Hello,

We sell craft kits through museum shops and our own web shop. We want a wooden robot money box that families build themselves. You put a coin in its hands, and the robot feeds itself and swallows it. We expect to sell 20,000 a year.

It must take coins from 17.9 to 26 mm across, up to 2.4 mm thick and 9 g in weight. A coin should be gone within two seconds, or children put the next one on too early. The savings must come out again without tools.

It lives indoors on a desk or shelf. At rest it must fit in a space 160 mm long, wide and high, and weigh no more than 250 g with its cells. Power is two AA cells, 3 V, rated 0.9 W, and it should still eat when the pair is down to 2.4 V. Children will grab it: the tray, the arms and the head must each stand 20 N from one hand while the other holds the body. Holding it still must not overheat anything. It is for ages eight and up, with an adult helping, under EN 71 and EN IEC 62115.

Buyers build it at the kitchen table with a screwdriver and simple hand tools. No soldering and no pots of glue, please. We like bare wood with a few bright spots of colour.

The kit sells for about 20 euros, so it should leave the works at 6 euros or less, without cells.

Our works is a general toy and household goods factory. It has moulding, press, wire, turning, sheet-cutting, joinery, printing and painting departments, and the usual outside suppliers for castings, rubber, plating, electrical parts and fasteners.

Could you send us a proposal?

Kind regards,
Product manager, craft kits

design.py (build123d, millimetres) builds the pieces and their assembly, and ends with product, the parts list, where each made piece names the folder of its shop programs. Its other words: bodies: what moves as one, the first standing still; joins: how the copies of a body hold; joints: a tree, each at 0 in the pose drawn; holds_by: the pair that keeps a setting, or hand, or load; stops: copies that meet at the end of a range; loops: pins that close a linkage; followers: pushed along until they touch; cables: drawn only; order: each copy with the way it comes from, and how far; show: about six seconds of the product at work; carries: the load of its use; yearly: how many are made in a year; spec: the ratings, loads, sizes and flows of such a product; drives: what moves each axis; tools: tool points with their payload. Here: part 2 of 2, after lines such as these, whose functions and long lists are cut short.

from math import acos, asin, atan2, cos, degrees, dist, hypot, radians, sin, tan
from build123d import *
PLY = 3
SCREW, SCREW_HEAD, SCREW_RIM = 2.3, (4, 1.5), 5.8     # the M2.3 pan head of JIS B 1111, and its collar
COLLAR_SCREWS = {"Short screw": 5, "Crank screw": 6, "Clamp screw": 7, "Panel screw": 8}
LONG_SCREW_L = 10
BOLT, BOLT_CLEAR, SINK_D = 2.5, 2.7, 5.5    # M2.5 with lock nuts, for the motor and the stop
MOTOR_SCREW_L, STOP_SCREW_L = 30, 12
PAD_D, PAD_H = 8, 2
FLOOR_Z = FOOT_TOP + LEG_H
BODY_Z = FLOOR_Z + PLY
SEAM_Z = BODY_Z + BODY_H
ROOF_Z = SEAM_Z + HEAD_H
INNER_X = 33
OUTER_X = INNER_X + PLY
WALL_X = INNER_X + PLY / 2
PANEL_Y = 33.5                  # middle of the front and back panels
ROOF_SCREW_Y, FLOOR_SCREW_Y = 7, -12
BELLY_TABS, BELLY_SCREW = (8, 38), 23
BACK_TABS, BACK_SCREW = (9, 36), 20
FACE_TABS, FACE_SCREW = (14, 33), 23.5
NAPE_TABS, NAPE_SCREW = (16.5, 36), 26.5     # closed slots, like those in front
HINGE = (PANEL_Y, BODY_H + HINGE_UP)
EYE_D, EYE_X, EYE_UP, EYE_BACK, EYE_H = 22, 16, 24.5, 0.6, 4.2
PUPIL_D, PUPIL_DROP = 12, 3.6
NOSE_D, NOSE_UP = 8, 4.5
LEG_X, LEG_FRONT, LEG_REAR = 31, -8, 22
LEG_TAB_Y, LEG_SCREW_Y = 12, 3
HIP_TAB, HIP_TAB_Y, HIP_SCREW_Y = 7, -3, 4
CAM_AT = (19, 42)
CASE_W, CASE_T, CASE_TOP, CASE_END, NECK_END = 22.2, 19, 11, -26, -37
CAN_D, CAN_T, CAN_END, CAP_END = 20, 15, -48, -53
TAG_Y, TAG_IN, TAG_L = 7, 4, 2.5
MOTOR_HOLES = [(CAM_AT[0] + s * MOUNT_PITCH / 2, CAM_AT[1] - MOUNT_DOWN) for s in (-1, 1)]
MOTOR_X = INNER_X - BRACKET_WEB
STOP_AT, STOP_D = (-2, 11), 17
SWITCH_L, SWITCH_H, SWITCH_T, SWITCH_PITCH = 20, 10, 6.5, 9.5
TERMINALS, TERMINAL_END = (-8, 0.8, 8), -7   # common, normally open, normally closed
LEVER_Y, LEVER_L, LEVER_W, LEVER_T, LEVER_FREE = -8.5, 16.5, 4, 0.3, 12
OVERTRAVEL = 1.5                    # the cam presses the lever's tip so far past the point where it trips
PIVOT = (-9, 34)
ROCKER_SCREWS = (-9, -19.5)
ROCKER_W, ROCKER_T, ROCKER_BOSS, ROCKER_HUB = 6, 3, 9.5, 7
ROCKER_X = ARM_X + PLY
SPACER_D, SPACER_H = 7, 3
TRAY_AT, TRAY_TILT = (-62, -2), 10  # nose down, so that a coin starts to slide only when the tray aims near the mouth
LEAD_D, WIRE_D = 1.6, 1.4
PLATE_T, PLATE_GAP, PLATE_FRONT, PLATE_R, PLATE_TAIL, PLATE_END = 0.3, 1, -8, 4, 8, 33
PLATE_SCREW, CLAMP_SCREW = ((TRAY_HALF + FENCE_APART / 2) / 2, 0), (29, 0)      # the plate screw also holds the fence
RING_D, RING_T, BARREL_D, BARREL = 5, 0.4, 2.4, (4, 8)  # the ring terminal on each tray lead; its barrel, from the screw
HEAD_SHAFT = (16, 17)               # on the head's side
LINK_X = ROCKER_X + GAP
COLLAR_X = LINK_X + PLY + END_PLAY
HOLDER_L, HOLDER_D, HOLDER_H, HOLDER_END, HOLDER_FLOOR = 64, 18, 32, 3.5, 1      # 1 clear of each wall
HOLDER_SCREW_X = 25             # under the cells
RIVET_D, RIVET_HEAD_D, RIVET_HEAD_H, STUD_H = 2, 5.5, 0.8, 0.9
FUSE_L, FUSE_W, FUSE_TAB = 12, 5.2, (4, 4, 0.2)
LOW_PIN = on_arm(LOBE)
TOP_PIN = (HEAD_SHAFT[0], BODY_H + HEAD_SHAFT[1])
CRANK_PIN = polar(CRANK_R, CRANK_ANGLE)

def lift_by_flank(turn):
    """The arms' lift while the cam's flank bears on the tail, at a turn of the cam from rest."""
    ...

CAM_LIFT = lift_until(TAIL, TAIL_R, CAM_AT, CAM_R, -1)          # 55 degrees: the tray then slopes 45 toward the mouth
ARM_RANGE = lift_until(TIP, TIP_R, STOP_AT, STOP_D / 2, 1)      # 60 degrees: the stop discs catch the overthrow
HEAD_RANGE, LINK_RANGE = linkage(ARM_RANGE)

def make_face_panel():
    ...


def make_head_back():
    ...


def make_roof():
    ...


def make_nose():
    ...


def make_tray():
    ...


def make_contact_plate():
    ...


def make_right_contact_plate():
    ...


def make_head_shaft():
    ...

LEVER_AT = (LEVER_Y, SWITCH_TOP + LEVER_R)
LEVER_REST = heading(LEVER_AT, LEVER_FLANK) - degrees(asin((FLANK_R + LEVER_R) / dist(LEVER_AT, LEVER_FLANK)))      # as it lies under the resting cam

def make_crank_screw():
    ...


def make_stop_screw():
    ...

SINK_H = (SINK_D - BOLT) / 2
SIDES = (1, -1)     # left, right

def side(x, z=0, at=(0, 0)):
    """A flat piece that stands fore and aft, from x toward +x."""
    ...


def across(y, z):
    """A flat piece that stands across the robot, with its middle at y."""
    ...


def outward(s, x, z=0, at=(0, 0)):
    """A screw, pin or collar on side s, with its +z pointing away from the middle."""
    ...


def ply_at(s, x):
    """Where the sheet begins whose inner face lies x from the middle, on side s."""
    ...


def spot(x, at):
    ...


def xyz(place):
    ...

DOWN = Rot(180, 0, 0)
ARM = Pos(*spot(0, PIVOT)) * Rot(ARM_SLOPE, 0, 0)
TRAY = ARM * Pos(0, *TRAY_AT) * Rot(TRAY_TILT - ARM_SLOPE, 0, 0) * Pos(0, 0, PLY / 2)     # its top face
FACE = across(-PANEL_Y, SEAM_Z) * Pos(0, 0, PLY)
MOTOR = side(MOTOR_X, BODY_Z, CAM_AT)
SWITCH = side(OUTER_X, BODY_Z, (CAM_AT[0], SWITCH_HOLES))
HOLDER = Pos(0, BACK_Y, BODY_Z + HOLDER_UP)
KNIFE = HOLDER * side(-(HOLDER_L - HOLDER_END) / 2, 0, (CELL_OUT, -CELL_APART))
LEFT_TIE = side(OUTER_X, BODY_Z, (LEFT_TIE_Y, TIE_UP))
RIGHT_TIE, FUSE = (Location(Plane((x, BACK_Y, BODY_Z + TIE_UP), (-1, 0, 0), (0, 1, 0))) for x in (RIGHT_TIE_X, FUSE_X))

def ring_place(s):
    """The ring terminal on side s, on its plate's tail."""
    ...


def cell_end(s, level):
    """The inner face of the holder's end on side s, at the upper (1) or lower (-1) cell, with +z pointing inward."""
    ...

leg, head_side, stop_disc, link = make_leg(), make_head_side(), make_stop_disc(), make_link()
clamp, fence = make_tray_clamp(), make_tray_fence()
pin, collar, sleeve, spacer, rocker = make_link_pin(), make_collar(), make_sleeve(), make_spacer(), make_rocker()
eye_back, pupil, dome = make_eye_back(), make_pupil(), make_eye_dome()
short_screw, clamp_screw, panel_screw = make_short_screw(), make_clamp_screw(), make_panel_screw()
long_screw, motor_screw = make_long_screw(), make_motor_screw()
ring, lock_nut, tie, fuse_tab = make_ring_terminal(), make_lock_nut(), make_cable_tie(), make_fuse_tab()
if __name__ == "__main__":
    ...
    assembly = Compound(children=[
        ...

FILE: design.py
        TRAY * Pos(0, 0, -PLY) * make_tray(),  # Tray-1
        TRAY * make_contact_plate(),  # Contact plate-1
        TRAY * make_right_contact_plate(),  # Right contact plate-1
        *[ring_place(s) * ring for s in SIDES],  # Ring terminal
        *[TRAY * Pos(0, 0, PLATE_T + RING_T) * Rot(0, 0, turn) * clamp for turn in (0, 180)],  # Tray clamp
        *[TRAY * Pos(s * PLATE_SCREW[0], PLATE_SCREW[1], PLATE_T) * fence for s in SIDES],  # Tray fence
        *[side(ply_at(s, LINK_X), BODY_Z, LOW_PIN) * link for s in SIDES],  # Link
        *[side(ply_at(s, INNER_X), SEAM_Z) * head_side for s in SIDES],  # Head side
        across(-PANEL_Y, SEAM_Z) * make_face_panel(),  # Face panel-1
        across(PANEL_Y, SEAM_Z) * make_head_back(),  # Head back-1
        Pos(0, 0, ROOF_Z) * make_roof(),  # Roof-1
        FACE * Pos(0, NOSE_UP) * make_nose(),  # Nose-1
        *[FACE * Pos(s * EYE_X, EYE_UP) * eye_back for s in SIDES],  # Eye back
        *[FACE * Pos(s * EYE_X, EYE_UP - PUPIL_DROP, EYE_BACK) * pupil for s in SIDES],  # Pupil
        *[FACE * Pos(s * EYE_X, EYE_UP, EYE_BACK) * dome for s in SIDES],  # Eye dome
        side(0, SEAM_Z, HEAD_SHAFT) * make_head_shaft(),  # Head shaft-1
        *[outward(s, COLLAR_X, BODY_Z, LOW_PIN) * collar for s in SIDES],  # Collar
        *[outward(s, COLLAR_X, BODY_Z, TOP_PIN) * collar for s in SIDES],  # Collar
        *[outward(s, OUTER_X, BODY_Z, TOP_PIN) * sleeve for s in SIDES],  # Sleeve
        *[outward(s, OUTER_X, BODY_Z, at) * panel_screw for s in SIDES for at in ((-PANEL_Y, BELLY_SCREW), (PANEL_Y, BACK_SCREW))],  # Panel screw
        *[outward(s, OUTER_X, SEAM_Z, at) * panel_screw for s in SIDES for at in ((-PANEL_Y, FACE_SCREW), (PANEL_Y, NAPE_SCREW))],  # Panel screw
        *[Pos(s * WALL_X, ROOF_SCREW_Y, ROOF_Z + PLY) * panel_screw for s in SIDES],  # Panel screw
        side(ROCKER_X, BODY_Z, CAM_AT) * panel_screw,  # Panel screw-11
        side(ROCKER_X, BODY_Z, CAM_AT) * Pos(*CRANK_PIN) * make_crank_screw(),  # Crank screw-1
        FACE * Pos(0, NOSE_UP, PLY) * clamp_screw,  # Clamp screw-1
        *[TRAY * Pos(s * CLAMP_SCREW[0], CLAMP_SCREW[1], PLATE_T + RING_T + PLY) * clamp_screw for s in SIDES],  # Clamp screw
        *[ARM * outward(s, ROCKER_X + ROCKER_T, 0, (ROCKER_SCREWS[1], 0)) * clamp_screw for s in SIDES],  # Clamp screw
        *[TRAY * Pos(s * PLATE_SCREW[0], PLATE_SCREW[1], PLATE_T + PLY) * clamp_screw for s in SIDES],  # Clamp screw
        *[HOLDER * Pos(s * HOLDER_SCREW_X, HOLDER_FLOOR, 0) * Rot(-90, 0, 0) * short_screw for s in SIDES],  # Short screw
        side(OUTER_X + 2 * PLY, BODY_Z, STOP_AT) * make_stop_screw(),  # Stop screw-1
        *[ARM * outward(s, ROCKER_X + ROCKER_T + SPACER_H, 0, (ROCKER_SCREWS[0], 0)) * long_screw for s in SIDES],  # Long screw
        *[Pos(s * LEG_X, HIP_SCREW_Y, BODY_Z) * long_screw for s in SIDES],  # Long screw
        *[Pos(s * WALL_X, FLOOR_SCREW_Y, FLOOR_Z) * DOWN * long_screw for s in SIDES],  # Long screw
        *[Pos(s * LEG_X, LEG_SCREW_Y, PAD_H) * DOWN * long_screw for s in SIDES],  # Long screw
        *[SWITCH * Pos(s * SWITCH_PITCH / 2, 0, SWITCH_T) * long_screw for s in SIDES],  # Long screw
        *[side(OUTER_X, BODY_Z, at) * motor_screw for at in MOTOR_HOLES],  # Motor screw
        *[side(MOTOR_X - CASE_T, BODY_Z, at) * DOWN * lock_nut for at in MOTOR_HOLES],  # Lock nut
        side(INNER_X, BODY_Z, STOP_AT) * DOWN * lock_nut,  # Lock nut-3
    ])


def copies(name, *numbers):
    return [f"{name}-{n}" for n in numbers]


def made(name, material, finish):
    return {name: {"folder": name.lower().replace(" ", "_"), "material": material, "finish": finish}}


def unit(name, parts):
    return {part: {"bought": name, "material": material, "finish": finish, "grams": grams} for part, (material, finish, grams) in parts.items()}


def tapping(name, length):
    return {"bought": f"{name} {SCREW} x {length}, cross recess", "material": "steel", "finish": "nickel",
            "threads": [{"male": True, "d": SCREW, "pitch": -0.9, "from": [0, 0, 0], "to": [0, 0, -length]}]}


def put(what, way=None, travel=None, **more):
    return {"put": what if isinstance(what, list) else [what], **({"from": way, "travel": travel} if way else {}), **more}


LEFT, RIGHT, FRONT, REAR, ABOVE, BELOW = [1, 0, 0], [-1, 0, 0], [0, -1, 0], [0, 1, 0], [0, 0, 1], [0, 0, -1]
OFF_TRAY = [0, -sin(radians(TRAY_TILT)), cos(radians(TRAY_TILT))]
PLYWOOD = ["Foot plate", "Leg", "Centre brace", "Floor", "Left wall", "Right wall", "Belly", "Back", "Stop disc", "Cam hub", "Cam",
           "Left arm", "Right arm", "Tray", "Tray clamp", "Tray fence", "Link", "Head side", "Face panel", "Head back", "Roof", "Nose"]
GEAR_MOTOR = ["Gearbox-1", "Motor can-1", "Motor cap-1", "Output shaft-1"]
MICROSWITCH = ["Microswitch-1", "Switch button-1", "Switch lever-1", *copies("Switch terminal", 1, 2, 3)]
CELL_HOLDER = ["Battery holder-1", "Knife switch-1", *copies("Plus contact", 1, 2), *copies("Minus contact", 1, 2)]
PTC_FUSE = ["Fuse-1", *copies("Fuse tab", 1, 2)]
EYES = [[f"{part}-{n}" for part in ("Eye back", "Pupil", "Eye dome")] for n in (1, 2)]


def arm_group(name, n, out, into):
    """An arm with its rocker and its link, built on the bench, where an anvil backs the pin's head as the collar is pressed on."""
    return [put(f"{name}-1"), put(f"Link pin-{n}", into, 16), put(f"Rocker-{n}", out, 10), put(f"Clamp screw-{3 + n}", out, 8),
            put(f"Spacer-{n}", out, 5), put(f"Long screw-{n}", out, 11), put(f"Link-{n}", out, 14), put(f"Collar-{n}", out, 10)]


def wire(colour, d, *points):
    return {"d": d, "finish": f"{colour} plastic", "through": [list(p) for p in points]}


def tray_lead(s):
    """From its ring terminal out through the hand."""
    return [("arms", xyz(ring_place(s) * Pos(x, 0, BARREL_D / 2)), [s, 0, 0]) for x in (BARREL[1], ROCKER_X - CLAMP_SCREW[0])]


COMMON, OPEN, CLOSED = (xyz(SWITCH * Pos(u, TERMINAL_END + up, SWITCH_T / 2)) for u, up in zip(TERMINALS, (WIRE_D, 0, 0)))
MOTOR_A, MOTOR_B = (xyz(MOTOR * Pos(s * TAG_Y, CAP_END - TAG_L, -CASE_T / 2 - TAG_IN)) for s in SIDES)
MINUS, PLUS = (xyz(cell_end(1, level) * Pos(0, 0, -HOLDER_END - RIVET_HEAD_H)) for level in SIDES)
FUSE_OUT, FUSE_IN = (xyz(FUSE * Pos(s * (FUSE_L / 2 + FUSE_TAB[0]), 0, LEAD_D / 2)) for s in SIDES)
LEFT_TIED, RIGHT_TIED = (xyz(place * Pos(0, 0, LEAD_D / 2)) for place in (LEFT_TIE, RIGHT_TIE))


def swallow(start):
    rise = [(turn, round(max(lift_by_flank(turn), 0), 2), 0.1) for turn in range(180, 330, 10)]
    steps = [(170, 0, 0.8), *rise, (327, CAM_LIFT, 0.1), (335, CAM_LIFT, 0.1), (345, CAM_LIFT - 1, 0.1), (352, CAM_LIFT - 6, 0.1), (360, 0, 0.3)]
    return [{"move": {"cam": start + turn, "arms": lift}, "seconds": seconds, "steady": True} for turn, lift, seconds in steps]


product = {
    "name": "Coin-eating robot bank",
    "yearly": 20000,
    "pieces": {
        **{name: made(name, "plywood", "plywood")[name] for name in PLYWOOD},
        **made("Contact plate", "steel DC01", "nickel"),
        **made("Right contact plate", "steel DC01", "nickel"),
        **made("Arm shaft", "steel C45", "nickel"),
        **made("Head shaft", "steel C45", "nickel"),
        **made("Link pin", "cold-heading steel C10C", "nickel"),
        **made("Collar", "PP", "#ff8a14 plastic"),
        **made("Sleeve", "PP", "#ff8a14 plastic"),
        **made("Spacer", "PP", "#a9dc5a plastic"),
        **made("Rocker", "PP", "#e9e8dc plastic"),
        **made("Motor bracket", "ABS", "#1673d6 plastic"),
        **unit("TT gear motor 48:1, 3 to 6 V, 100 rpm and 40 mN m at 3 V", {
            "Gearbox": ("ABS", "#f2c318 plastic", 12), "Motor can": ("steel", "zinc steel", 13),
            "Motor cap": ("PA6", "white plastic", 2), "Output shaft": ("acetal (POM)", "white plastic", 1)}),
        **unit(f"lever microswitch KW12, changeover, 5 A, overtravel {OVERTRAVEL} mm", {
            "Microswitch": ("PA6", "black plastic", 1.5), "Switch terminal": ("brass", "brass", 0.04),
            "Switch button": ("PA6", "red plastic", 0.05), "Switch lever": ("stainless steel", "stainless steel", 0.2)}),
        **unit("battery holder 2 x AA with knife switch, 3 V", {
            "Battery holder": ("PP", "black plastic", 7), "Plus contact": ("brass", "brass", 0.3),
            "Minus contact": ("brass", "brass", 0.5), "Knife switch": ("steel", "nickel", 0.6)}),
        **unit("self-adhesive googly eye 22 mm", {
            "Eye back": ("PS", "white plastic", 0.25), "Pupil": ("PS", "black plastic", 0.05), "Eye dome": ("PET", "clear", 0.15)}),
        **unit("sleeved PTC fuse, resettable, 16 V, 0.5 ohm, holds 0.3 A, trips at 0.6 A", {
            "Fuse": ("PET", "yellow plastic", 0.15), "Fuse tab": ("steel", "nickel", 0.03)}),
        **unit("cable tie 2.5 x 100, cut off at its head", {"Cable tie": ("PA6", "black plastic", 0.15)}),
        **unit("crimp ring terminal No. 2, 0.2 to 0.5 mm2", {"Ring terminal": ("brass", "nickel", 0.2)}),
        "Cell": {"bought": "CELL AA", "grams": 23},
        "Foot pad": {"bought": f"FOOT {PAD_D}x{PAD_H}"},
        **{name: tapping("blunt collar-head tapping screw PWB", length) for name, length in COLLAR_SCREWS.items()},
        "Long screw": tapping("blunt pan-head tapping screw PB", LONG_SCREW_L),
        "Motor screw": {"bought": f"countersunk screw ISO 7046 M{BOLT} x {MOTOR_SCREW_L}, cross recess", "material": "steel", "finish": "nickel",
                        "threads": [{"male": True, "d": BOLT, "pitch": 0.45, "from": [0, 0, -SINK_H], "to": [0, 0, -MOTOR_SCREW_L]}]},
        "Stop screw": {"bought": f"ISO7045 M{BOLT}x{STOP_SCREW_L}", "finish": "nickel"},
        "Lock nut": {"bought": f"ISO10511 M{BOLT}"},
    },
    "bodies": {     # the link pins and their collars go with the arms, though each pin is free to turn in its lobe
        "frame": ["Floor-1"],
        "cam": ["Output shaft-1", "Cam hub-1", "Cam-1", "Panel screw-11", "Crank screw-1"],
        "arms": ["Arm shaft-1", "Left arm-1", "Right arm-1", "Tray-1", "Contact plate-1", "Right contact plate-1", *copies("Clamp screw", *range(2, 8)),
                 *[c for name in ("Rocker", "Spacer", "Link pin", "Ring terminal", "Tray clamp", "Tray fence", "Collar", "Long screw") for c in copies(name, 1, 2)]],
        "head": ["Face panel-1", "Head back-1", "Roof-1", "Nose-1", "Head shaft-1", "Clamp screw-1", *copies("Head side", 1, 2), *EYES[0], *EYES[1],
                 *copies("Collar", 3, 4), *copies("Sleeve", 1, 2), *copies("Panel screw", *range(5, 11))],
        "left link": ["Link-1"],
        "right link": ["Link-2"],
        "switch lever": ["Switch lever-1"],
        "knife": ["Knife switch-1"],
    },
    "joins": [
        *[[f"Rocker-{n}", "Arm shaft-1", "press"] for n in (1, 2)],
        *[[f"Collar-{n}", f"Link pin-{n}", "press"] for n in (1, 2)],
        *[[collar, "Head shaft-1", "press"] for collar in copies("Collar", 3, 4)],
        *[["Tray-1", arm, "press"] for arm in ("Left arm-1", "Right arm-1")],
        *[[cell, "Battery holder-1", "snap"] for cell in copies("Cell", 1, 2)],
        *[[eye[0], "Face panel-1", "glue"] for eye in EYES],                            # by its own adhesive film
        *[[pad, "Foot plate-1", "glue"] for pad in copies("Foot pad", 1, 2, 3, 4)],     # by its own adhesive film
        *[[f"Cable tie-{n}", held, "tie"] for n, held in ((1, "Left wall-1"), (2, "Back-1"), (3, "Back-1"), (3, "Fuse-1"))],
    ],
    "joints": [
        {"name": "cam", "type": "hinge", "on": "frame", "moves": "cam", "at": spot(OUTER_X, CAM_AT), "axis": LEFT},
        {"name": "arms", "type": "hinge", "on": "frame", "moves": "arms", "at": spot(0, PIVOT), "axis": RIGHT, "range": [0, ARM_RANGE]},
        {"name": "head", "type": "hinge", "on": "frame", "moves": "head", "at": spot(0, HINGE), "axis": RIGHT, "range": [0, HEAD_RANGE]},
        *[{"name": name, "type": "hinge", "on": "arms", "moves": name, "at": spot(s * (LINK_X + PLY / 2), LOW_PIN), "axis": LEFT, "range": [0, LINK_RANGE]}
          for name, s in (("left link", 1), ("right link", -1))],
        {"name": "switch lever", "type": "hinge", "on": "frame", "moves": "switch lever", "at": xyz(SWITCH * Pos(*LEVER_AT, SWITCH_T / 2)), "axis": LEFT, "range": [-LEVER_REST, LEVER_FREE - LEVER_REST]},
        {"name": "knife", "type": "hinge", "on": "frame", "moves": "knife", "at": xyz(KNIFE), "axis": RIGHT, "range": [0, 90], "holds_by": ["Knife switch-1", "Minus contact-2"]},
    ],
    "loops": [{"between": [name, "head"], "at": spot(s * (LINK_X + PLY / 2), TOP_PIN), "axis": LEFT} for name, s in (("left link", 1), ("right link", -1))],
    "followers": [{"joint": "arms", "between": ["Left arm-1", "Cam-1"], "toward": -1},
                  {"joint": "switch lever", "between": ["Switch lever-1", "Cam hub-1"], "toward": 1}],
    "stops": [{"joint": "arms", "at": ARM_RANGE, "between": ["Left arm-1", "Stop disc-2"]},
              {"joint": "head", "at": 0, "between": ["Head side-1", "Left wall-1"]}],
    "drives": [{"joint": "cam", "by": ["Gearbox-1", "Output shaft-1"], "rated": 0.02, "peak": 0.04, "speed": 600, "brake": False}],     # half stall, stall and no load, at 3 V
    "tools": [{"on": "Tray-1", "at": xyz(TRAY * Pos(0, 5, PLATE_T)), "payload_kg": 0.009}],
    # One rail: 3 V from two AA cells, through the knife switch between them, which is the stop, and the PTC fuse in the plus lead.
    # The motor takes 0.15 A free and 0.5 A at the peak of the lift. It has no driver, brake or encoder.
    # Stalled behind the 0.8 ohm of cells and fuse it takes 0.73 A, which trips the fuse; what the fuse lets pass for long is 1.2 W in the motor at most.
    # Its sensors are the two contact plates and the microswitch; all wire is 0.2 mm2, for 2 A.
    # Motor, switch, fuse and holder come as one harness, soldered and tried for polarity on the bench; the tray leads end in ring terminals.
    # At rest the cam presses the lever: minus - common - open contact - left plate - coin - right plate - motor A, and motor B - fuse - plus.
    # Once the cam has left the lever: minus - common - closed contact - motor A, until it presses the lever again.
    # Motor A is the tag that, on minus, turns the cam anticlockwise as seen from the robot's left.
    # With the motor off, the drag that takes 0.15 A to overcome (36 mN m at the cam) stops the rotor's 10 mJ within 20 degrees.
    # The cam holds the lever past its trip for 51 degrees, and for 42 when it is 0.3 worn or out of place.
    "cables": [
        wire("black", WIRE_D, ("frame", MINUS, [1, 0, -1]), ("frame", [38, 44, 62], BELOW), ("frame", [43, 32, 46], [0.3, -1, -0.3]),
             ("frame", [44, 18, 46.5], FRONT), ("frame", COMMON, [-1, -0.7, 0])),
        wire("white", LEAD_D, *tray_lead(1), ("arms", [62, -63, 59], [0.6, 1, -0.1]), ("frame", [56, -10, 56], [-0.5, 1, -0.4]),
             ("frame", [43.4, 5, 45.2], [-1, 0.55, -0.45]), ("frame", LEFT_TIED, REAR), ("frame", OPEN, [0.55, 0.6, 0.55])),
        wire("white", LEAD_D, *tray_lead(-1), ("arms", [-56, -56, 58], [-0.2, 1, 0]), ("frame", [-54, -2, 60], [0.3, 1, 0.1]),
             ("frame", [-37.5, 32, 63], [0.2, 1, 0]), ("frame", [-38, 41, 55], [0, 0.1, -1]), ("frame", [-34, 39.5, 45], [1, -0.4, -0.7]), ("frame", RIGHT_TIED, LEFT),
             ("frame", [-14.5, 41, 37.5], [0.5, 0.2, -1]), ("frame", [-4, 35, 24.5], [1, -0.6, -0.2]), ("frame", MOTOR_A, [1, -0.1, 0])),
        wire("black", WIRE_D, ("frame", CLOSED, [0.4, 0, -1]), ("frame", [40.2, 33, 37.5], [-0.2, 0.8, -1]), ("frame", [31, 38, 31], [-1, -0.3, -0.4]), ("frame", MOTOR_A, [-1, -1, 0])),
        wire("red", WIRE_D, ("frame", PLUS, [1, 0, -1]), ("frame", [35, 43, 49], [-0.4, -0.1, -1]), ("frame", FUSE_IN, RIGHT)),
        wire("red", WIRE_D, ("frame", FUSE_OUT, [-1, 1, -0.2]), ("frame", [-9.5, 41.5, 36], [-0.1, -0.1, -1]), ("frame", [-2.5, 33, 28.5], [1, -1.2, -0.1]),
             ("frame", [8, 19, 26], [0.5, -1, -0.3]), ("frame", MOTOR_B, [1, -0.4, 0.1])),
    ],
    "order": [      # the harness lies outside the box; each cable tie is drawn tight and cut from outside, at its step
        put("Left wall-1"), put("Cable tie-1", in_place="tied"),
        put("Motor bracket-1", RIGHT, 12), put(GEAR_MOTOR, RIGHT, 20), put(copies("Motor screw", 1, 2), LEFT, 32), put(copies("Lock nut", 1, 2), RIGHT, 7),
        put(MICROSWITCH, LEFT, 10), put(copies("Long screw", 9, 10), LEFT, 12),
        put("Stop disc-1", LEFT, 8), put("Stop disc-2", LEFT, 8), put("Stop screw-1", LEFT, 14), put("Lock nut-3", RIGHT, 5),
        put("Cam hub-1", LEFT, 8), put("Cam-1", LEFT, 8), put(["Panel screw-11", "Crank screw-1"], LEFT, 12),
        {"group": "back", "steps": [put("Back-1"), put(CELL_HOLDER, REAR, 10), put(copies("Short screw", 1, 2), REAR, 20),
                                    put(PTC_FUSE, REAR, 5), put(copies("Cable tie", 2, 3), in_place="tied")]},
        put("@back", RIGHT, 30), put("Belly-1", RIGHT, 30), put(copies("Panel screw", 1, 2), LEFT, 12),
        {"group": "head", "steps": [
            put("Head side-1"), put(["Face panel-1", "Head back-1"], RIGHT, 8), put(copies("Panel screw", 5, 6), LEFT, 12),
            put("Head side-2", RIGHT, 8), put(copies("Panel screw", 7, 8), RIGHT, 12),
            put("Roof-1", ABOVE, 8), put(copies("Panel screw", 9, 10), ABOVE, 12),
            put("Nose-1", FRONT, 8), put("Clamp screw-1", FRONT, 8), put(EYES[0], FRONT, 8), put(EYES[1], FRONT, 8)]},
        put("@head", RIGHT, 80, turn={"at": spot(0, HINGE), "axis": RIGHT, "angle": 45}),
        put("Right wall-1", RIGHT, 8), put(copies("Panel screw", 3, 4), RIGHT, 12),
        {"group": "floor", "steps": [put("Floor-1"), put(copies("Leg", 1, 2), BELOW, 8), put(copies("Long screw", 3, 4), ABOVE, 12)]},
        put("@floor", BELOW, 20), put(copies("Long screw", 5, 6), BELOW, 12),
        put("Centre brace-1", BELOW, 36), put("Foot plate-1", BELOW, 8), put(copies("Long screw", 7, 8), BELOW, 12), put(copies("Foot pad", 1, 2, 3, 4), BELOW, 5),
        put("Head shaft-1", LEFT, 95), put("Sleeve-1", LEFT, 20), put("Sleeve-2", RIGHT, 20),
        {"group": "left arm", "steps": [*arm_group("Left arm", 1, LEFT, RIGHT), put("Arm shaft-1", RIGHT, 12)]},
        put("@left arm", LEFT, 95),
        {"group": "tray", "steps": [put("Tray-1"), put(["Contact plate-1", "Right contact plate-1"], OFF_TRAY, 5),
                                    put(copies("Tray fence", 1, 2), OFF_TRAY, 5), put(copies("Clamp screw", 6, 7), OFF_TRAY, 8)]},
        put("@tray", RIGHT, 10),
        {"group": "right arm", "steps": arm_group("Right arm", 2, RIGHT, LEFT)},
        put("@right arm", RIGHT, 14), put("Collar-3", LEFT, 10), put("Collar-4", RIGHT, 10),
        put("Ring terminal-1", LEFT, 18), put("Ring terminal-2", RIGHT, 18),
        put(copies("Tray clamp", 1, 2), OFF_TRAY, 8), put(copies("Clamp screw", 2, 3), OFF_TRAY, 8),
        put(copies("Cell", 1, 2), REAR, 20),
    ],
    "show": [*swallow(0), *swallow(360)],
    "carries": [{"on": ["Tray-1"], "newtons": 0.09}],
    "spec": {"grams": 207, "volts": 3, "watts": 0.9,
             "size": [110, 120, 150],
             "loads": [{"on": "Tray-1", "newtons": 20, "way": BELOW}, {"joint": "arms", "newtons": 20}, {"joint": "head", "newtons": 20}],    # a hand, while the other holds the body
             "work": [{"drive": "cam", "by": "motor", "out": "arms", "travel": 55, "newtons": 5, "rated": 40}]},    # the coin's 5 N mm, on top of the weights
}
